**Kick-off: car door check**

A car maker wants a new door check for its front doors: an arm-type check that reaches from the body pillar through the door's end wall into the door. It must hold the door about half open and fully open, at 65 degrees, and end the swing there before the door meets the wing. We will make 200,000 a year.

**Fixed by the car**
- Pillar: one M8 thread. A locating slot, 6.5 mm high and 12 mm long, is centred 33 mm from it toward the hinges and 8.6 mm off its level, with 12 mm free behind.
- Hinge axis: upright, 88 mm from the M8 thread and 13 mm out from the pillar face.
- Door end wall: 2 mm thick. With the door shut, its inside face is 33 mm from the pillar. Two M6 bolts, one above the other 60 mm apart, enter from the door gap; the check provides their threads. Midway is an opening 25 mm high and 23 mm wide, level with the M8 thread and 71 mm from the hinge axis. Round it, inside, is a recess 30 by 27 mm, 0.6 mm deep.
- Room inside the door: 85 by 32 mm on the wall, 115 mm deep, and 50 mm from the opening's centre toward the hinges.

**Targets**
- Leaving a held position takes 20 to 50 N at the handle, 0.9 m from the hinges.
- No rattle with the door shut.
- The end stop takes a 2.5 kN pull without visible set, and 5 kN without anything coming apart.
- 50,000 openings, from -40 to +85 °C, in splash and road salt.
- At most 220 g with bolts.
- Cost aim: 4 euros.

**Our shop**
We press and mould small door hardware. The assembly line has presses but no welding. We bend high-strength strip no tighter inside than 0.8 times its thickness across the grain, or 1.3 times along it.

**Design reasoning**

## What the swing and the hand ask for

I put the arm's pivot 16 mm out from the pillar and 19.5 mm from the M8 bolt, toward the hinges. From there the housing on the door runs from 26 to 101 mm along the arm: 75 mm for 65 degrees, or a mean lever of 75 / 1.134 = 66 mm. A force of 20 to 50 N at 0.9 m is then about 270 to 680 N along the arm. I aim near the middle.

The end stop sets the strength. At full opening the pull leans 44 degrees from the pillar's normal.

## Main choices

| Question | Option | Result |
|---|---|---|
| Arm's line | Straight | Stands 24 degrees askew at full opening. It then needs a passage about 21 mm wide, and the noses lie across their dips. Rejected |
| | Arc of 120 mm radius | Square to the housing at both ends, about 5 degrees askew at most between. Chosen |
| Arm's body | All plastic | Bends at about 340 MPa at 5 kN, even where 8.3 mm thick. Rejected |
| | Solid steel | Adds about 30 g in the track alone (4.6 cm³ × 6.7 g/cm³), which uses up the mass limit, and the humps need forging or milling. Rejected on cost and mass |
| | Steel strip in moulded plastic | Flat blank for strength, mould for the humps. Chosen |
| Spring | One steel coil behind each slider | For 655 N at 900 MPa in a 10.5 mm coil, the wire is about 2.9 mm; three turns close at 8.7 mm, and there is 7.2 mm. Rejected |
| | Rubber block | Fits, and damps rattle. Chosen |
| Pillar end | Fork | A second ear and bend. Rejected |
| | One ear | The rivet bends at 314 MPa at 5 kN, which its cold-worked shank can bear. Chosen |

## Humps that hold the door

Two identical sliders squeeze the arm from above and below, so their forces cancel inside the housing. The arm is 5 mm thick where the door is shut, 8.3 mm on the humps and 5.3 mm in the dips. Each block is 10.4 mm high when free and is squeezed 15% on the neck and 31% on a hump. The light squeeze on the neck is there against rattle.

Each flank rises 1.5 mm in 7 mm, at most 19 degrees. With about 450 N per slider at mid-flank (estimated) and greased friction of 0.12, the pull is 2 × 450 × (0.34 + 0.12) / (1 - 0.04) = 430 N. At the handle that is 430 × 66 / 900 = 32 N. At full opening the lever is only about 59 mm, which gives 28 N.

The last dip has only one flank. The bumper holds the door on its other side.

## Ending the swing

The housing's floor strikes a rubber bumper, backed by a steel plate on the arm's tail. Welding the plate on is ruled out, so a 5 mm cross pin behind it carries the load. The pin slips through a 5.2 mm hole and is then swaged so that it can't fall out.

The core is 10.4 by 3.04 mm. Because the arm is curved, the line of pull passes 13.5 mm from its centre line. At 5 kN the stress is 5000 × 13.5 / 54.8 + 5000 / 31.6 = 1,390 MPa. That calls for alloy steel at 46 HRC and leaves no margin against yield. Electroplating can make steel this hard brittle, so the core, like the hardened bracket, must be baked after plating or get zinc flake instead.

## A housing that carries its own threads

A drawn cup holds the sliders, and a cover plate shuts it. Loose nuts would need welding, and the cup's 1.9 mm flange alone holds less than two turns of M6. I extrude collars from the flange, which makes the threads 3.4 mm long. The plate's tabs fold round the flange and hold the housing together until it is bolted to the door.

## The pillar end

The ear bends across the grain at 3.2 mm inside, the shop's limit for 4 mm strip. The 5.2 mm needed along the grain would foul the arm's eye. The locating tang does bend along the grain, so it gets the 5.2 mm. The rivet's shoulder is 5.2 mm long in a 4.8 mm eye, so spinning its end clamps the ear and leaves the arm free.

## Pieces and processes

At 200,000 a year every piece can have its own hard tool.

| Piece | Material | Process | What it asks of the shape |
|---|---|---|---|
| Bracket | Boron steel 27MnB5 (S355 stands for it in the program), 4 mm, hardened through | Progressive die, drilled, hardened, zinc plated | Round notch where the ear's bend ends |
| Rivet | 23MnB4 | Cold headed, zinc plated, spun at assembly | Steps without undercuts |
| Arm core | 42CrMo4, 46 HRC | Blanked, drilled, reamed, hardened, plated | Flat; bare places for the mould to hold |
| Arm cover | PA6 | Moulded round the core | Draft on the edges |
| Cup | S355MC, 1.9 mm | Drawn, pierced, tapped, plated | Generous radii |
| Cover plate | DC01, 1.52 mm | Progressive die, plated | Reliefs beside the tabs |
| Slider (2) | Acetal with lubricant mixed in | Injection moulded | Cored from both ends, with draft |
| Spring block (2) | NBR, 80 Shore A | Compression moulded | Room to bulge |
| Dust seal | EPDM | Compression moulded | Flat parting at the skirt |
| Bumper | NBR, 70 Shore A | Compression moulded | Slot tight on the tail |
| Stop plate | S355, 3.42 mm | Compound die, plated | Slot about as wide as the sheet is thick |
| Stop pin | 23MnB4 | Extruded, pointed, plated, swaged at assembly | Left unhardened |

Bought: two M6 × 16 bolts of class 8.8, two plain and two spring washers. They stand in the wet door gap, so they are coated with zinc flake.

## Order of assembly

1. Mould the cover round the core.
2. Plug the blocks into the sliders, grease them and drop them into the cup with their guide walls on opposite sides. There is 1.9 mm between the noses, so they go in slack.
3. Fold the cover plate's tabs round the flange and snap in the seal.
4. Push the arm through, tail first. The bare tail and then the track's 4.4 mm end spread the sliders and load the blocks.
5. Add the bumper and stop plate, press them down, insert the pin and swage it.
6. Rivet the bracket to the eye and start the bolts.

## Check against the brief

| Target | Verdict |
|---|---|
| Two held positions, swing ended at 65 degrees | Met: dips for 33 and 65 degrees; at the second the housing meets the bumper |
| 20 to 50 N at the handle | To be tested: about 28 to 32 N greased. Run dry, plain acetal could reach 53 N, a miss, so the sliders' acetal has lubricant mixed in: at a dry friction of about 0.2 the pull is 2 × 450 × (0.34 + 0.2) / (1 - 0.07) = 520 N, or 520 × 66 / 900 = 38 N at the handle |
| No rattle when shut | To be tested |
| 2.5 kN without visible set | To be tested: the pin is at an estimated 290 MPa and relies on its cold work |
| 5 kN without parting | To be tested: plate and pin should fold near 6.3 kN |
| 50,000 openings, -40 to +85 °C, salt | To be tested. Common NBR stiffens from about -30 °C, so blocks and bumper need a low-temperature grade; the handle force in the cold, and after the blocks have set in heat, is still to be worked out |
| Room in the door | Met: 76.5 by 28 mm on the wall, 101 mm deep, 42 mm toward the hinges |
| Car's fixings | Met: M6 threads 60 mm apart, 9 mm hole for the M8, 6 mm tang reaching 9.7 mm into the pillar; the seal's 21 mm square pad enters the 25 by 23 mm opening, its 29 by 26 mm skirt the 30 by 27 mm recess |
| 220 g | Met: about 191 g, calculated |
| No welding; bend limits | No welding: met. Bend limits: met on the bracket, at 0.8 and 1.3 times thickness. Open on the cup: its drawn flange root is 1.6 / 1.9 = 0.84 times, under 1.3 where it runs along the grain. It needs a drawing trial, or a 2.5 mm root |
| 4 euros | Not costed. Served by the blanked core with moulded humps, one slider used twice, and threads formed in the cup |

These weak spots remain:

- Stop plate and pin take some set from about 3.7 kN. If the pin's cold work falls short, set starts earlier, so the pin's drawing must state a least yield strength.
- The bracket, pulled square to the pillar, would start to fold near 4.6 kN. An open door doesn't pull that way; at 44 degrees I estimate 6.7 kN.
- As the pin seats in its hole, the bumper's preload falls from 0.3 to 0.2 mm.
- The bracket has to be threaded through the wall's opening when the check is fitted. That is to be tried on a door; if it jams, the bracket's outline must change.

design.py (build123d, millimetres) builds the pieces and their assembly, and ends with product, the parts list, where each made piece names the folder of its shop programs. Its other words: bodies: what moves as one, the first standing still; joins: how the copies of a body hold; joints: a tree, each at 0 in the pose drawn; holds_by: the pair that keeps a setting, or hand, or load; stops: copies that meet at the end of a range; followers: pushed along until they touch; springs: their two ends; order: each copy with the way it comes from, and how far; show: about six seconds of the product at work; stands: false if it is held, hung or bolted down; mounted: what a wall, door or bench holds; set: formed after fitting; part_of: the larger machine; carries: the load of its use; yearly: how many are made in a year; spec: the ratings, loads, sizes and flows of such a product.

FILE: design.py
"""Car door check: two rubber-sprung sliders in a housing ride the humps of a curved arm."""
from itertools import pairwise
from math import cos, degrees, pi, radians, tan

from build123d import *


# Arm. Stations are measured from the pivot along its curved centre line.
ARM_R, ARM_W, ARM_EDGE, DRAFT = 120, 12, 0.7, 1
EYE_R, EYE_T, EYE_EDGE, SEAT_R = 10.2, 4.8, 1, 9.2
CORE_HOLE, PIVOT_PLAY = 10, 0.15  # the core's reamed hole bears on the rivet
COVER_HOLE = 11  # the cover stands clear of the rivet, and the gap holds grease
CUFF_W, CUFF_T, NECK_T, HUMP_T, DIP_T = 15, 6.6, 5, 8.3, 5.3
HALF_OPEN, FLANK = 66, 7
FULL_OPEN = 101  # the last dip holds the door between its one flank and the bumper
LEAD_T = 4.4  # the thin end spreads the sliders at assembly
PIN_MARKS = [(11.5, 2), (17.5, 5), (HALF_OPEN, 3)]  # station, diameter: mould pins clamp the core here
CORE_T, SKIN = 3.04, 0.8  # 11 gauge strip, and the plastic on its edges
CORE_W = ARM_W - 2 * SKIN
LUG_AT, LUG_SPAN, LUG_TIP, LUG_ROOT, LUG_BLEND = 10.5, 15.2, 2.5, 18, 1.5  # two bare tips of the core locate it in the mould
TAIL_OUT, TAIL_R = 7.8, 4.5
PIN_D, PIN_L, PIN_EDGE, PIN_HOLE = 5, 15, 0.5, 5.2  # cross pin that backs the stop plate
WING_ROOT, WING_H, WING_T, WING_L = 1.4, 2, 1.6, 1.8  # a swaged wing on each side of the tail keeps it in

# Bracket and rivet
BRACKET_T, BRACKET_BEND = 4, 3.2
FOOT_GAP, FOOT_R = 12, 9.5
NOTCH_R, NOTCH_DEPTH = 2.6, 0.2  # the ear's bend runs out in a round notch under the bolt eye
FOOT_TAPER = 8  # the far edge widens the neck by what the bend radius takes from it
FOOT_HOLE, FOOT_HOLE_UP = 9, 19.5  # ISO 273 clearance hole for the M8 pillar bolt
EAR_R, EAR_TOP, EAR_BLEND = 8.5, 5, 2
TANG_W, TANG_L, TANG_R, TANG_ROOT = 6, 4.5, 2, -9  # enters the pillar and stops the bracket turning
TANG_BEND, RELIEF_AT, RELIEF_R = 5.2, -5, 2  # its bend lies along the grain, so it is wide and starts clear of a round relief
SHOULDER_D, EAR_HOLE, SHANK_ROOT, END_PLAY = CORE_HOLE - PIVOT_PLAY, 7.5, 0.25, 0.4
HEAD_D, HEAD_H, HEAD_EDGE = 14, 2.4, 1.2
SPUN_D, SPUN_H, SPUN_EDGE = 10, 2, 0.8
EAR_FACE = (EYE_T + END_PLAY) / 2
BEND_W = EAR_R + EAR_TOP + NOTCH_R
BEND_MID = BEND_W / 2 - EAR_R
EAR_L, EAR_ROOT = FOOT_GAP - BRACKET_BEND, EAR_FACE - BRACKET_BEND
FOOT_FAR = FOOT_R / cos(radians(FOOT_TAPER)) + (FOOT_HOLE_UP - EAR_TOP) * tan(radians(FOOT_TAPER))
TANG_MID = TANG_W / 2 - FOOT_FAR
NOTCH_AT = (EAR_TOP + NOTCH_R, EAR_ROOT - NOTCH_DEPTH + NOTCH_R)

# Housing: x along its length, y across, z from the door face toward the stop
SHEET, CUP_T = 1.52, 1.9  # cover plate 16 gauge, cup 14 gauge
PLATE_L, PLATE_W, PLATE_R = 76.5, 21, 5.5
RIM_L, RIM_W, RIM_R, CORNER = 43.5, 23.4, 0.5, 0.8
LIP_BEND, LIP_H = 0.8, 5
TAB_AT, TAB_W, TAB_LEG, RELIEF = 29, 7.5, 3, 1
CUP_L, CUP_W, CUP_H = 45.5, 22, 14.5
CUP_CORNER, CUP_EDGE, CUP_ROOT = 6.5, 4.7, 1.6
BOLT_PITCH, THREAD_D, TAP_DRILL, BOLT_HOLE = 60, 6, 5, 6.6  # door face: two M6 x 1, ISO 273 clearance
THREAD_L = 3.4  # through the flange and a collar behind it; the bolts are tightened to 8 N m
COLLAR_WALL, COLLAR_MOUTH, COLLAR_ROOT = 1.2, 1, 0.3  # extruded from the hole's own metal
WINDOW_L, WINDOW_W, WINDOW_R = 11.5, 14, 1.5
FLOOR_WINDOW = (HUMP_T + 2, ARM_W + 3.6, WINDOW_R)  # clears the arm where it stands 5 degrees askew in mid swing
BOLT_L, BOLT_AF, BOLT_HEAD, BOLT_CHAMFER, BOLT_POINT = 16, 10, 4, 0.9, 0.6  # ISO 4017
BOLT_OUT = (7.5, 5)  # the bolts are only started, and leave room for the door's wall
WASHER_D, WASHER_HOLE, WASHER_T = 12, 6.4, 1.6  # ISO 7089
LOCK_D, LOCK_HOLE, LOCK_T, LOCK_EDGE, LOCK_SPLIT, LOCK_SLANT = 11.8, 6.1, 1.6, 0.5, 0.6, 20  # DIN 127 B, without its set
LIP_LEG, TAB_BEND = LIP_H - SHEET - LIP_BEND, CUP_T / 2
LIPS = [Rot(0, 0, a) * Pos(0, RIM_W / 2) for a in (0, 180)]
TABS = [Rot(0, 0, a) * Pos(x, PLATE_W / 2) for a in (0, 180) for x in (-TAB_AT, TAB_AT)]
BOLTS = [(-BOLT_PITCH / 2, 0), (BOLT_PITCH / 2, 0)]
ROOM_L, ROOM_W = CUP_L - 2 * CUP_T, CUP_W - 2 * CUP_T
NOSE_Z = SHEET + CUP_H / 2
FLOOR_OUT = CUP_H / 2 + CUP_T  # from the noses to the outside of the cup's floor

# Sliders and spring blocks
PLAY = 0.25
SLIDER_L, SLIDER_W, SLIDER_H, SLIDER_LAND, SLIDER_CORNER = ROOM_W - PLAY, CUP_H - PLAY, 9.5, 6.8, 3
NOSE_R, NOSE_W, NOSE_END = 6, 6.4, 5.7
GUIDE_W, GUIDE_LAP, GUIDE_PLAY, GUIDE_R = 8, 4, 0.1, 25
WELL_L, WELL_W, WELL_DEPTH, WELL_R = 11, 2, 4.3, 0.6  # grease wells beside the nose
SOCKET_L, SOCKET_W, SOCKET_DEPTH, PLUG_H, PLUG_GRIP = 11.4, 2.4, 5.6, 3.8, 0.2
BLOCK_L, BLOCK_W, BLOCK_R, BLOCK_EDGE = 14, 10.5, 3, 2.5
BLOCK_FREE = 10.4  # 80 Shore A, squeezed 15% on the neck and 31% on a hump: greased, about 430 N along the arm leaves a dip
BLOCK_FITTED = ROOM_L / 2 - DIP_T / 2 - SLIDER_H

# Seal and end stop
SKIRT_L, SKIRT_W, SKIRT_T = 29, 26, 0.8  # the door wall needs a seat 0.6 deep for it, so that the bolts clamp steel on steel
PAD_L, PAD_W, PAD_H, PAD_R, PAD_EDGE = 21, 21, 2, 2, 0.9
HOOK_L, HOOK_T, HOOK_H, BARB = 6.5, 1.3, 1.5, 0.8  # two hooks catch behind the cover plate, between the sliders
GRIP = 0.3  # the bumper sits tight on the tail, and the arm's cover presses it on the stop plate
BUMPER_L, BUMPER_W, BUMPER_T, BUMPER_R, BUMPER_EDGE = 29, 22, 5, 2, 0.4
RIB_L, RIB_W, RIB_H, RIBS_AT = 12, 2.6, 0.5, (7.5, 11.5)  # ribs soften the first touch
STOP_L, STOP_W, STOP_T, STOP_CLIP, STOP_R = 29, 23, 3.42, (5.5, 2.5), 2
SLOT_L, SLOT_W, SLOT_R = CORE_W + 2 * PLAY, 3.5, 0.4
OPENING = (FLOOR_WINDOW[0], WINDOW_W + 2 * HOOK_T, WINDOW_R)  # the cover plate's; the sliders' lands stay clear of it
STOP_BACK = FLOOR_OUT + BUMPER_T + STOP_T
PIN_AT = STOP_BACK + PIN_D / 2

ARM_ROWS = [  # station, width, thickness
    (6.5, CUFF_W, CUFF_T), (12, CUFF_W, CUFF_T), (15.5, ARM_W, NECK_T), (32, ARM_W, NECK_T), (53, ARM_W, HUMP_T),
    (HALF_OPEN - FLANK, ARM_W, HUMP_T), (HALF_OPEN, ARM_W, DIP_T), (HALF_OPEN + FLANK, ARM_W, HUMP_T),
    (FULL_OPEN - FLANK, ARM_W, HUMP_T), (FULL_OPEN, ARM_W, DIP_T), (FULL_OPEN + FLOOR_OUT + RIB_H + GRIP, ARM_W, LEAD_T)]
ARM_SECTIONS = 70

HALF_ANGLE, OPEN_ANGLE, DOOR_STROKE = 33, 65, 75  # the door in the two dips; the housing's travel until it is shut
SWING = (-91.5, 76.5)  # off the car, until the lugs beside the eye meet the bracket; they are no load stops
STROKE = 76.5  # off the car, until the seal meets those lugs
TILT, REST = 21.2, 2.6
ON_BASE = (Align.CENTER, Align.CENTER, Align.MIN)
FROM_EDGE = (Align.CENTER, Align.MIN)


def station(s):
    """The place on the arm's centre line at s, with x toward the tail. The last dip is the origin."""
    if s > FULL_OPEN:
        return Pos(s - FULL_OPEN, 0)
    return Pos(0, -ARM_R) * Rot(0, 0, degrees((FULL_OPEN - s) / ARM_R)) * Pos(0, ARM_R)


def core_flat(hole=CORE_HOLE):
    lug = [(-LUG_ROOT / 2, 0), (-LUG_TIP / 2, -LUG_SPAN / 2), (LUG_TIP / 2, -LUG_SPAN / 2)]
    with BuildSketch() as flat:
        with BuildLine():
            RadiusArc(station(0).position, (0, 0), ARM_R)
        trace(line_width=CORE_W)
        Rectangle(STOP_BACK + TAIL_OUT, CORE_W, align=(Align.MIN, Align.CENTER))
        fillet(flat.vertices().group_by(Axis.X)[-1], TAIL_R)
        with Locations(station(0)):
            Circle(EYE_R - SKIN)
        with Locations(station(LUG_AT)):
            Polygon(*lug, *[(-x, -y) for x, y in lug], align=None)
        fillet(flat.vertices().sort_by_distance(station(LUG_AT).position)[:4], LUG_BLEND)
        with Locations(station(0)):
            Circle(hole / 2, mode=Mode.SUBTRACT)
    return flat.sketch


def make_arm_core():
    with BuildPart() as core:
        extrude(core_flat(), CORE_T / 2, both=True)
        with Locations((PIN_AT, 0)):
            Hole(PIN_HOLE / 2)
    return core.part


def plain_pin():
    with BuildPart() as pin:
        Cylinder(PIN_D / 2, PIN_L)
        chamfer(pin.edges().filter_by(GeomType.CIRCLE), PIN_EDGE)
    return pin.part


def make_stop_pin():
    """It slips through the tail; jaws that close along the stop plate then pinch two wings up from its back."""
    on_root = (Align.MIN, Align.CENTER, Align.CENTER)
    with BuildPart() as pin:
        add(plain_pin())
        with Locations(*[(WING_ROOT, 0, side * (CORE_T + WING_L) / 2) for side in (-1, 1)]):
            Box(WING_H, PIN_D, WING_L, align=on_root, mode=Mode.SUBTRACT)
            Box(WING_H, WING_T, WING_L, align=on_root)
    return pin.part


def arm_section(s):
    """The cover's section at s, eased from row to row, with draft to both sides of the parting line."""
    a, b = next((a, b) for a, b in pairwise(ARM_ROWS) if s <= b[0] or b is ARM_ROWS[-1])
    ease = (1 - cos(pi * (s - a[0]) / (b[0] - a[0]))) / 2
    w, t = [(a[k] + (b[k] - a[k]) * ease) / 2 for k in (1, 2)]
    top = w - t * tan(radians(DRAFT))
    with BuildSketch(Plane(station(s) * Plane.YZ.location)) as section:
        Polygon((w, 0), (top, t), (-top, t), (-w, 0), (-top, -t), (top, -t), align=None)
        fillet(section.vertices().filter_by(lambda v: abs(v.Y) > t / 2), ARM_EDGE)
    return section.sketch


def make_arm_cover():
    first, last = ARM_ROWS[0][0], ARM_ROWS[-1][0]
    sections = [arm_section(first + (last - first) * k / ARM_SECTIONS) for k in range(ARM_SECTIONS + 1)]
    with BuildPart() as eye:
        with BuildSketch():
            Circle(EYE_R)
        extrude(amount=EYE_T / 2, both=True, taper=DRAFT)
        fillet(eye.faces().filter_by(Plane.XY).edges(), EYE_EDGE)
    with BuildPart() as cover:
        loft(sections)
        with Locations(station(0)):
            with Locations(Rot(0, 0, 0), Rot(180, 0, 0)), Locations((0, 0, EYE_T / 2)):  # seats for the ear and the rivet's head
                Cylinder(SEAT_R, HUMP_T, align=ON_BASE, mode=Mode.SUBTRACT)
            add(eye.part, rotation=(0, 0, 180))
        for s, d in [(0, COVER_HOLE), *PIN_MARKS]:
            with Locations(station(s)):
                Hole(d / 2)
        add(make_arm_core(), mode=Mode.SUBTRACT)
    return cover.part


def bent_leg(leg, width, t, radius, angle):
    """Sheet that leaves the x axis toward +y, bends up by angle and runs on as the sketch leg."""
    axis = Axis((0, 0, t + radius), (1, 0, 0))
    with BuildPart() as bent:
        with BuildSketch(Plane.XZ):
            Rectangle(width, t, align=FROM_EDGE)
        revolve(axis=axis, revolution_arc=angle)
        extrude(leg.rotate(axis, angle), t)
    return bent.part


def tongue(width, length, corner):
    with BuildSketch() as leg:
        Rectangle(width, length, align=FROM_EDGE)
        fillet(leg.vertices().group_by(Axis.Y)[-1], corner)
    return leg.sketch


def ear_flat():
    with BuildSketch() as ear:
        with Locations((-BEND_W / 2, 0)):
            Rectangle(EAR_R + EAR_TOP, EAR_L, align=Align.MIN)
        with Locations((-BEND_MID, EAR_L)):
            Circle(EAR_R)
            Circle(EAR_HOLE / 2, mode=Mode.SUBTRACT)
        fillet(ear.vertices().sort_by_distance((BEND_W / 2, EAR_L / 2, 0))[0], EAR_BLEND)
    return ear.sketch


def foot_flat():
    """It carries the whole root of the ear; the neck leads from there to the bolt eye."""
    tangent = Vector(FOOT_HOLE_UP, 0) + Vector(0, -FOOT_R).rotate(Axis.Z, FOOT_TAPER)
    relief = (RELIEF_AT, TANG_W - FOOT_FAR)
    with BuildSketch() as foot:
        Polygon((FOOT_HOLE_UP, 0), NOTCH_AT, (NOTCH_AT[0], EAR_ROOT), (-EAR_R, EAR_ROOT), relief, (TANG_ROOT, TANG_W - FOOT_FAR),
                (TANG_ROOT, -FOOT_FAR), (EAR_TOP, -FOOT_FAR), tangent, align=None)
        fillet(foot.vertices().sort_by_distance(relief)[0], RELIEF_R)
        with Locations((FOOT_HOLE_UP, 0)):
            Circle(FOOT_R)
            Circle(FOOT_HOLE / 2, mode=Mode.SUBTRACT)
    return foot.sketch


def neck_notch():
    with BuildSketch() as notch:
        with Locations(NOTCH_AT):
            Circle(NOTCH_R)
            Rectangle(NOTCH_R, 2 * NOTCH_R, align=(Align.MAX, Align.MIN))
    return notch.sketch


def make_bracket():
    """The pillar face is z = 0; the pivot runs along y over the origin."""
    with BuildPart() as bracket:
        extrude(foot_flat(), BRACKET_T)
        with Locations((BEND_MID, EAR_ROOT)):
            add(bent_leg(ear_flat(), BEND_W, BRACKET_T, BRACKET_BEND, 90))
        extrude(neck_notch(), BRACKET_T + BRACKET_BEND, mode=Mode.SUBTRACT)
        with Locations(Plane.XZ * Pos(0, FOOT_GAP + BRACKET_T, -EAR_FACE)):  # room for the radius under the rivet's shoulder
            CounterSinkHole(EAR_HOLE / 2, EAR_HOLE / 2 + SHANK_ROOT, BRACKET_T, 90)
        with Locations(Pos(TANG_ROOT, TANG_MID, BRACKET_T) * Rot(0, 0, 90) * Rot(0, 180, 0)):
            add(bent_leg(tongue(TANG_W, TANG_L, TANG_R), TANG_W, BRACKET_T, TANG_BEND, 90))
    return bracket.part


def make_rivet():
    """The shoulder is at z = 0; it is longer than the eye is thick, so the arm swings free."""
    with BuildPart() as rivet:
        Cylinder(SHOULDER_D / 2, 2 * EAR_FACE, align=ON_BASE)
        with Locations((0, 0, 2 * EAR_FACE)):
            Cylinder(HEAD_D / 2, HEAD_H, align=ON_BASE)
        fillet(rivet.edges().sort_by(Axis.Z)[-1], HEAD_EDGE)
        with Locations((0, 0, -BRACKET_T)):
            Cylinder(EAR_HOLE / 2, BRACKET_T, align=ON_BASE)
        fillet(rivet.edges().filter_by_position(Axis.Z, 0, 0).sort_by(SortBy.RADIUS)[0], SHANK_ROOT)
        with Locations((0, 0, -BRACKET_T - SPUN_H)):  # upset to fill the hole, and spun over outside the ear
            Cylinder(SPUN_D / 2, SPUN_H, align=ON_BASE)
        fillet(rivet.edges().sort_by(Axis.Z)[0], SPUN_EDGE)
    return rivet.part


def cup_form(out):
    """All that lies under the cup's inner face (out = 0) or its outer face (out = CUP_T)."""
    less = CUP_T - out
    with BuildPart() as form:
        with BuildSketch(Plane.XY.offset(out)):
            Rectangle(PLATE_L + 2 * CUP_H, RIM_W + 4 * CUP_H)
        extrude(amount=-CUP_H)
        with BuildSketch(Plane.XY.offset(out)):
            RectangleRounded(CUP_L - 2 * less, CUP_W - 2 * less, CUP_CORNER - less)
        extrude(amount=CUP_H)
        fillet(form.edges().group_by(Axis.Z)[-1], CUP_EDGE - less)
        flange = form.faces().filter_by(Plane.XY).sort_by(Axis.Z)[1]
        fillet(flange.inner_wires()[0].edges(), CUP_ROOT + less)
        with Locations(*BOLTS):
            Cylinder(TAP_DRILL / 2 + COLLAR_WALL * out / CUP_T, THREAD_L, align=ON_BASE)
        roots = form.edges(Select.LAST).filter_by(GeomType.CIRCLE).filter_by_position(Axis.Z, out, out)
        fillet(roots, COLLAR_ROOT if out else COLLAR_MOUTH)
    return form.part


def plate_outline():
    with BuildSketch() as outline:
        RectangleRounded(PLATE_L, PLATE_W, PLATE_R)
        Rectangle(RIM_L, RIM_W)
    return outline.sketch


def make_cup():
    with BuildPart() as cup:
        add(cup_form(CUP_T))
        add(cup_form(0), mode=Mode.SUBTRACT)
        with BuildSketch() as trim:
            add(plate_outline())
            fillet(trim.vertices().filter_by_position(Axis.X, -RIM_L / 2, RIM_L / 2), RIM_R)
            RectangleRounded(*FLOOR_WINDOW, mode=Mode.SUBTRACT)
            with Locations(*BOLTS):
                Circle(THREAD_D / 2, mode=Mode.SUBTRACT)
        extrude(amount=2 * CUP_H, both=True, mode=Mode.INTERSECT)
    return cup.part


def plate_web():
    notch = TAB_AT - TAB_W / 2 - RIM_L / 2
    with BuildSketch() as web:
        add(plate_outline())
        with GridLocations(RIM_L + notch, PLATE_W + notch, 2, 2):  # reliefs between lips and tabs
            RectangleRounded(notch, notch + 2 * RELIEF, RELIEF, mode=Mode.SUBTRACT)
        RectangleRounded(*OPENING, mode=Mode.SUBTRACT)
        with Locations(*BOLTS):
            Circle(BOLT_HOLE / 2, mode=Mode.SUBTRACT)
    return web.sketch


def make_cover_plate(tab_angle=180, tab_leg=TAB_LEG):
    with BuildPart() as plate:
        extrude(plate_web(), SHEET)
        with Locations(*LIPS):
            add(bent_leg(tongue(RIM_L, LIP_LEG, CORNER), RIM_L, SHEET, LIP_BEND, 90))
        with Locations(*TABS):  # folded round the cup's flange
            add(bent_leg(tongue(TAB_W, tab_leg, CORNER), TAB_W, SHEET, TAB_BEND, tab_angle))
    return plate.part


def make_slider():
    """Its back is at z = 0 and its nose points up; the arm runs along y."""
    with BuildPart() as slider:
        with BuildSketch():  # the land runs between the cup's floor and the cover plate
            RectangleRounded(SLIDER_L, SLIDER_W, SLIDER_CORNER)
        extrude(amount=SLIDER_LAND, taper=DRAFT / 2)
        with BuildSketch():  # one crowned wall guides an edge of the arm; the opposite slider's guides the other
            Rectangle(SLIDER_L, GUIDE_W)
            with Locations((ARM_W / 2 + GUIDE_PLAY + GUIDE_R, 0)):
                Circle(GUIDE_R, mode=Mode.INTERSECT)
        extrude(amount=SLIDER_H + GUIDE_LAP, taper=DRAFT / 2)
        with BuildSketch(Plane.YZ.offset(-NOSE_END)):
            with Locations((0, SLIDER_H - NOSE_R)):
                Circle(NOSE_R)
                Rectangle(NOSE_W, NOSE_R, align=FROM_EDGE, mode=Mode.INTERSECT)
        extrude(amount=NOSE_END + (SLIDER_L + ARM_W) / 4)
        with BuildSketch(Plane.XY.offset(SLIDER_LAND)):
            with GridLocations(0, NOSE_W + WELL_W, 1, 2):
                SlotOverall(WELL_L, WELL_W)
        extrude(amount=-WELL_DEPTH, taper=DRAFT, mode=Mode.SUBTRACT)
        fillet(slider.edges(Select.LAST).group_by(Axis.Z)[0], WELL_R)
        with BuildSketch():  # the spring block's tight plug shuts this socket; the rest of its seat is solid
            SlotOverall(SOCKET_L, SOCKET_W)
        extrude(amount=SOCKET_DEPTH, taper=DRAFT, mode=Mode.SUBTRACT)
        fillet(slider.edges(Select.LAST).group_by(Axis.Z)[-1], WELL_R)
    return slider.part


def make_spring_block():
    """As moulded, at its free height."""
    with BuildPart() as block:
        with BuildSketch():
            RectangleRounded(BLOCK_L, BLOCK_W, BLOCK_R)
        extrude(amount=BLOCK_FREE)
        fillet(block.edges().group_by(Axis.Z)[0], BLOCK_EDGE)  # nests in the end of the cup
        with BuildSketch(Plane.XY.offset(BLOCK_FREE)):
            SlotOverall(SOCKET_L + PLUG_GRIP, SOCKET_W + PLUG_GRIP)
        extrude(amount=PLUG_H)
        fillet(block.edges().group_by(Axis.Z)[-1], WELL_R)
    return block.part


def make_dust_seal():
    inner, edge, tip = WINDOW_W / 2, OPENING[1] / 2, -SHEET - HOOK_H
    with BuildPart() as seal:
        with BuildSketch():
            RectangleRounded(SKIRT_L, SKIRT_W, CORNER)
        extrude(amount=SKIRT_T)
        with BuildSketch():
            RectangleRounded(PAD_L, PAD_W, PAD_R)
        extrude(amount=PAD_H)
        fillet(seal.edges().group_by(Axis.Z)[-1], PAD_EDGE)
        with BuildSketch(Plane.YZ):
            Polygon((inner, 0), (inner, tip), (edge - PLAY, tip), (edge + BARB, -SHEET - HOOK_H / 3), (edge + BARB, -SHEET),
                    (edge, -SHEET), (edge, 0), align=None)
            mirror(about=Plane.YZ)
        extrude(amount=HOOK_L / 2, both=True)
        with BuildSketch():
            RectangleRounded(WINDOW_L, WINDOW_W, WINDOW_R)
        extrude(amount=PAD_H, both=True, mode=Mode.SUBTRACT)
    return seal.part

def make_bumper():
    with BuildPart() as bumper:
        with BuildSketch(Plane.XY.offset(RIB_H)):
            RectangleRounded(BUMPER_L, BUMPER_W, BUMPER_R)
        extrude(amount=BUMPER_T - RIB_H)
        fillet(bumper.edges().filter_by(Plane.XY), BUMPER_EDGE)
        with BuildSketch():
            with Locations(*[(side * x, 0) for x in RIBS_AT for side in (-1, 1)]):
                SlotOverall(RIB_L, RIB_W, rotation=90)
        extrude(amount=RIB_H)
        fillet(bumper.edges().group_by(Axis.Z)[0], BUMPER_EDGE)
        with BuildSketch():  # grips the tail
            Rectangle(CORE_T - 2 * GRIP, CORE_W - 2 * GRIP)
        extrude(amount=BUMPER_T, mode=Mode.SUBTRACT)
    return bumper.part


def stop_flat():
    x, y, (long, short) = STOP_L / 2, STOP_W / 2, STOP_CLIP
    with BuildSketch() as flat:
        half = [(x - long, -y), (x, short - y), (x, y - short), (x - long, y)]
        Polygon(*half, *[(-u, -v) for u, v in half], align=None)
        fillet(flat.vertices(), STOP_R)
        RectangleRounded(SLOT_W, SLOT_L, SLOT_R, mode=Mode.SUBTRACT)
    return flat.sketch


def make_stop_plate():
    with BuildPart() as plate:
        extrude(stop_flat(), STOP_T)
    return plate.part


def make_bolt():
    with BuildPart() as bolt:
        Cylinder(WASHER_D / 2, BOLT_HEAD, align=ON_BASE)
        chamfer(bolt.edges().filter_by(GeomType.CIRCLE), BOLT_CHAMFER)
        with BuildSketch():
            RegularPolygon(BOLT_AF / 2, 6, major_radius=False)
        extrude(amount=BOLT_HEAD, mode=Mode.INTERSECT)
        with Locations((0, 0, -BOLT_L)):
            Cylinder(THREAD_D / 2, BOLT_L, align=ON_BASE)
        chamfer(bolt.edges().sort_by(Axis.Z)[0], BOLT_POINT)
    return bolt.part


def make_washer():
    with BuildPart() as washer:
        Cylinder(WASHER_D / 2, WASHER_T, align=ON_BASE)
        Hole(WASHER_HOLE / 2)
    return washer.part


def make_spring_washer():
    with BuildPart() as washer:
        Cylinder(LOCK_D / 2, LOCK_T, align=ON_BASE)
        fillet(washer.edges().filter_by(GeomType.CIRCLE), LOCK_EDGE)
        Hole(LOCK_HOLE / 2)
        with Locations((0, LOCK_D / 2)):
            Box(LOCK_SPLIT, LOCK_D, LOCK_D, rotation=(0, LOCK_SLANT, 0), mode=Mode.SUBTRACT)
    return washer.part


LEAN = Rot(0, TILT, 0) * Rot(90, 0, 0)
TANG_BACK = FOOT_GAP + BRACKET_T + TANG_BEND
PIVOT = Pos(-TANG_BACK, 0, BRACKET_T + TANG_BEND) * Rot(0, REST, 0) * Pos(TANG_BACK, 0, -TANG_ROOT)
ARM = PIVOT * LEAN * Pos(-station(0).position)
NOSES = ARM * Rot(0, 90, 0)
DOOR_FACE = NOSES * Pos(0, 0, -NOSE_Z)
OUTWARD = DOOR_FACE * Rot(180, 0, 0)
SIDES = [NOSES * Rot(0, 0, a) * Rot(90, 0, 0) for a in (90, -90)]  # z points at the arm: near side, far side

if __name__ == "__main__":
    slider, block = make_slider(), make_spring_block()
    bolt, washer, spring_washer = make_bolt(), make_washer(), make_spring_washer()
    assembly = Compound(children=[
        PIVOT * Plane((-FOOT_GAP - BRACKET_T, 0, 0), (0, 0, 1), (1, 0, 0)).location * make_bracket(),  # Bracket-1
        PIVOT * Location((0, -EAR_FACE, 0), (-90, 0, 0)) * make_rivet(),  # Rivet-1
        ARM * make_arm_core(),  # Arm core-1
        ARM * make_arm_cover(),  # Arm cover-1
        NOSES * Pos(0, 0, FLOOR_OUT) * make_bumper(),  # Bumper-1
        NOSES * Pos(0, 0, FLOOR_OUT + BUMPER_T) * make_stop_plate(),  # Stop plate-1
        ARM * Pos(PIN_AT, 0) * make_stop_pin(),  # Stop pin-1
        DOOR_FACE * Pos(0, 0, SHEET) * make_cup(),  # Cup-1
        DOOR_FACE * make_cover_plate(),  # Cover plate-1
        OUTWARD * make_dust_seal(),  # Dust seal-1
        *[side * Pos(0, 0, -DIP_T / 2 - SLIDER_H) * slider for side in SIDES],  # Slider
        *[side * Pos(0, 0, -ROOM_L / 2) * block for side in SIDES],  # Spring block
        *[OUTWARD * Pos(x, y) * washer for x, y in BOLTS],  # Washer
        *[OUTWARD * Pos(x, y, WASHER_T) * spring_washer for x, y in BOLTS],  # Spring washer
        *[OUTWARD * Pos(x, y, out) * bolt for (x, y), out in zip(BOLTS, BOLT_OUT)],  # Bolt
    ])

TO_TAIL = ARM.x_axis.direction
END, SHUT, HALF = [degrees(s / ARM_R) for s in (STROKE, DOOR_STROKE, FULL_OPEN - HALF_OPEN)]
DOOR_SHUT = {"travel": SHUT, "swing": TILT - SHUT}  # door face parallel to the pillar
DOOR_HALF = {"travel": HALF, "swing": TILT - HALF - HALF_ANGLE}
DOOR_OPEN = {"travel": 0, "swing": TILT - OPEN_ANGLE}
LIFT = [(NECK_T - DIP_T) / 2, (HUMP_T - DIP_T) / 2]
FROM_PIVOT = ((ARM * Pos(STOP_BACK - STOP_T / 2, 0)).position - PIVOT.position).normalized()
HAND_PULL, STOP_PULL = 2500, 5000  # newtons on the end stop: from 150 N at the door handle; its rating, without separation
YELLOW_ZINC = "#ab9a62 zinc"
BLACK_FLAKE = "#333437 zinc flake"  # ISO 10683 with a black top coat: bolts and washers stand in the wet door gap
product = {
    "name": "Car door check",
    "yearly": 200000,
    "part_of": "car door",
    "stands": False,
    "mounted": ["Bracket-1"],  # the housing is bolted to the moving door, whose wall is left out
    "pieces": {
        "Bracket": {"folder": "bracket", "material": "structural steel S355", "finish": YELLOW_ZINC},
        "Rivet": {"folder": "rivet", "material": "bolt steel 23MnB4", "finish": YELLOW_ZINC, "set": True},
        "Arm core": {"folder": "arm_core", "material": "alloy steel 42CrMo4", "finish": YELLOW_ZINC},
        "Arm cover": {"folder": "arm_cover", "material": "PA6", "finish": "black plastic"},
        "Bumper": {"folder": "bumper", "material": "rubber NBR", "finish": "black rubber"},
        "Stop plate": {"folder": "stop_plate", "material": "structural steel S355", "finish": YELLOW_ZINC},
        "Stop pin": {"folder": "stop_pin", "material": "bolt steel 23MnB4", "finish": YELLOW_ZINC, "set": True},
        "Cup": {"folder": "cup", "material": "structural steel S355", "finish": YELLOW_ZINC,
                "threads": [{"male": False, "d": THREAD_D, "pitch": 1, "from": [x, y, 0], "to": [x, y, THREAD_L]} for x, y in BOLTS]},
        "Cover plate": {"folder": "cover_plate", "material": "steel DC01", "finish": YELLOW_ZINC, "set": True},
        "Dust seal": {"folder": "dust_seal", "material": "rubber EPDM", "finish": "black rubber"},
        "Slider": {"folder": "slider", "material": "acetal (POM), lubricated", "finish": "white plastic"},
        "Spring block": {"folder": "spring_block", "material": "rubber NBR", "finish": "black rubber"},
        "Washer": {"bought": "ISO7089 M6", "material": "steel", "finish": BLACK_FLAKE},
        "Spring washer": {"bought": "split spring washer DIN 127 B6", "material": "spring steel", "finish": BLACK_FLAKE, "grams": 0.9},
        "Bolt": {"bought": "ISO4017 M6x16", "material": "steel, class 8.8", "finish": BLACK_FLAKE},
    },
    "bodies": {
        "bracket": ["Bracket-1", "Rivet-1"],
        "arm": ["Arm core-1", "Arm cover-1", "Bumper-1", "Stop plate-1", "Stop pin-1"],
        "housing": ["Cup-1", "Cover plate-1", "Dust seal-1", "Spring block-1", "Spring block-2", "Bolt-1", "Bolt-2", "Washer-1", "Washer-2"],
        "washer 1": ["Spring washer-1"],
        "washer 2": ["Spring washer-2"],
        "slider 1": ["Slider-1"],
        "slider 2": ["Slider-2"],
    },
    "joins": [["Rivet-1", "Bracket-1", "stake"], ["Arm cover-1", "Arm core-1", "overmould"], ["Stop pin-1", "Arm core-1", "stake"],
              ["Cover plate-1", "Cup-1", "stake"],  # four tabs folded over, not upset
              ["Dust seal-1", "Cover plate-1", "snap"]],
    "joints": [
        # A free pivot. In the car it stands upright, and the door sets its angle.
        {"name": "swing", "type": "hinge", "on": "bracket", "moves": "arm", "at": PIVOT.position,
         "axis": [0, -1, 0], "range": SWING, "holds_by": "load"},
        # The housing slides along the arm's arc
        {"name": "travel", "type": "hinge", "on": "arm", "moves": "housing", "at": (ARM * Pos(0, -ARM_R)).position,
         "axis": [0, -1, 0], "range": [0, END], "holds_by": ["Slider-1", "Arm cover-1"]},
        *[{"name": f"lift {n}", "type": "slide", "on": "housing", "moves": f"slider {n}", "at": NOSES.position,
           "axis": [0, way, 0], "range": LIFT} for n, way in ((1, -1), (2, 1))],
        *[{"name": f"washer play {n}", "type": "slide", "on": "housing", "moves": f"washer {n}", "at": (OUTWARD * Pos(*at)).position,
           "axis": -TO_TAIL, "range": [0, out - WASHER_T - LOCK_T]} for n, at, out in zip((1, 2), BOLTS, BOLT_OUT)],
    ],
    "stops": [{"joint": "travel", "at": 0, "between": ["Cup-1", "Bumper-1"]},
              {"joint": "travel", "at": END, "between": ["Dust seal-1", "Arm cover-1"]},
              *[{"joint": "swing", "at": end, "between": ["Arm cover-1", "Bracket-1"]} for end in SWING]],
    "followers": [{"joint": f"lift {n}", "between": [f"Slider-{n}", "Arm cover-1"], "toward": -1} for n in (1, 2)],
    # The blocks are squeezed to BLOCK_FITTED; drawn free, they reach into the sliders
    "springs": [{"copy": f"Spring block-{n}", "from": ["housing", (side * Pos(0, 0, -ROOM_L / 2)).position],
                 "to": [f"slider {n}", (side * Pos(0, 0, BLOCK_FITTED - ROOM_L / 2)).position]} for n, side in enumerate(SIDES, 1)],
    "order": [
        {"put": ["Arm core-1"]},
        {"put": ["Arm cover-1"], "from": [0, 1, 0], "travel": 15},  # moulded round the core, not pushed on
        *[{"group": f"pack {n}", "steps": [
            {"put": [f"Slider-{n}"]},
            {"put": [f"Spring block-{n}"], "from": [0, way, 0], "travel": 10}]} for n, way in ((1, -1), (2, 1))],
        # Cup, wells, tracks and pivot get a dose of grease that is safe for plastics and rubber
        {"group": "housing", "steps": [
            {"put": ["Cup-1"]},  # the packs drop in slack, their guide walls on opposite sides; the arm's tail then preloads them
            *[{"put": [f"@pack {n}"], "from": -TO_TAIL, "travel": 20} for n in (1, 2)],
            {"put": ["Cover plate-1"], "from": -TO_TAIL, "travel": 20},
            {"put": ["Dust seal-1"], "from": -TO_TAIL, "travel": 10}]},
        {"put": ["@housing"], "from": TO_TAIL, "travel": 45},
        {"put": ["Bumper-1"], "from": TO_TAIL, "travel": 25},
        {"put": ["Stop plate-1"], "from": TO_TAIL, "travel": 20},
        {"put": ["Stop pin-1"], "from": [0, 1, 0], "travel": 25},
        {"put": ["Bracket-1"], "from": [0, -1, 0], "travel": 25},
        {"put": ["Rivet-1"], "from": [0, 1, 0], "travel": 25},
        {"put": ["Washer-1", "Washer-2"], "from": -TO_TAIL, "travel": 15},
        {"put": ["Spring washer-1", "Spring washer-2"], "from": -TO_TAIL, "travel": 15},
        {"put": ["Bolt-1", "Bolt-2"], "from": -TO_TAIL, "travel": 20},
    ],
    "show": [{"move": door, "seconds": seconds} for door, seconds in (
        (DOOR_SHUT, 1.4), (DOOR_HALF, 1.2), (DOOR_HALF, 0.4), (DOOR_OPEN, 1), (DOOR_OPEN, 0.4), (DOOR_SHUT, 1.8))],
    "carries": [{"on": ["Stop plate-1"], "newtons": HAND_PULL, "way": FROM_PIVOT}],
    "spec": {"size": [140, 78, None], "mates": [["Cup-1", "M6"], ["Cup-1", f"holes {BOLT_PITCH}"]],
             "loads": [{"on": "Stop plate-1", "newtons": STOP_PULL, "way": FROM_PIVOT}]},
}
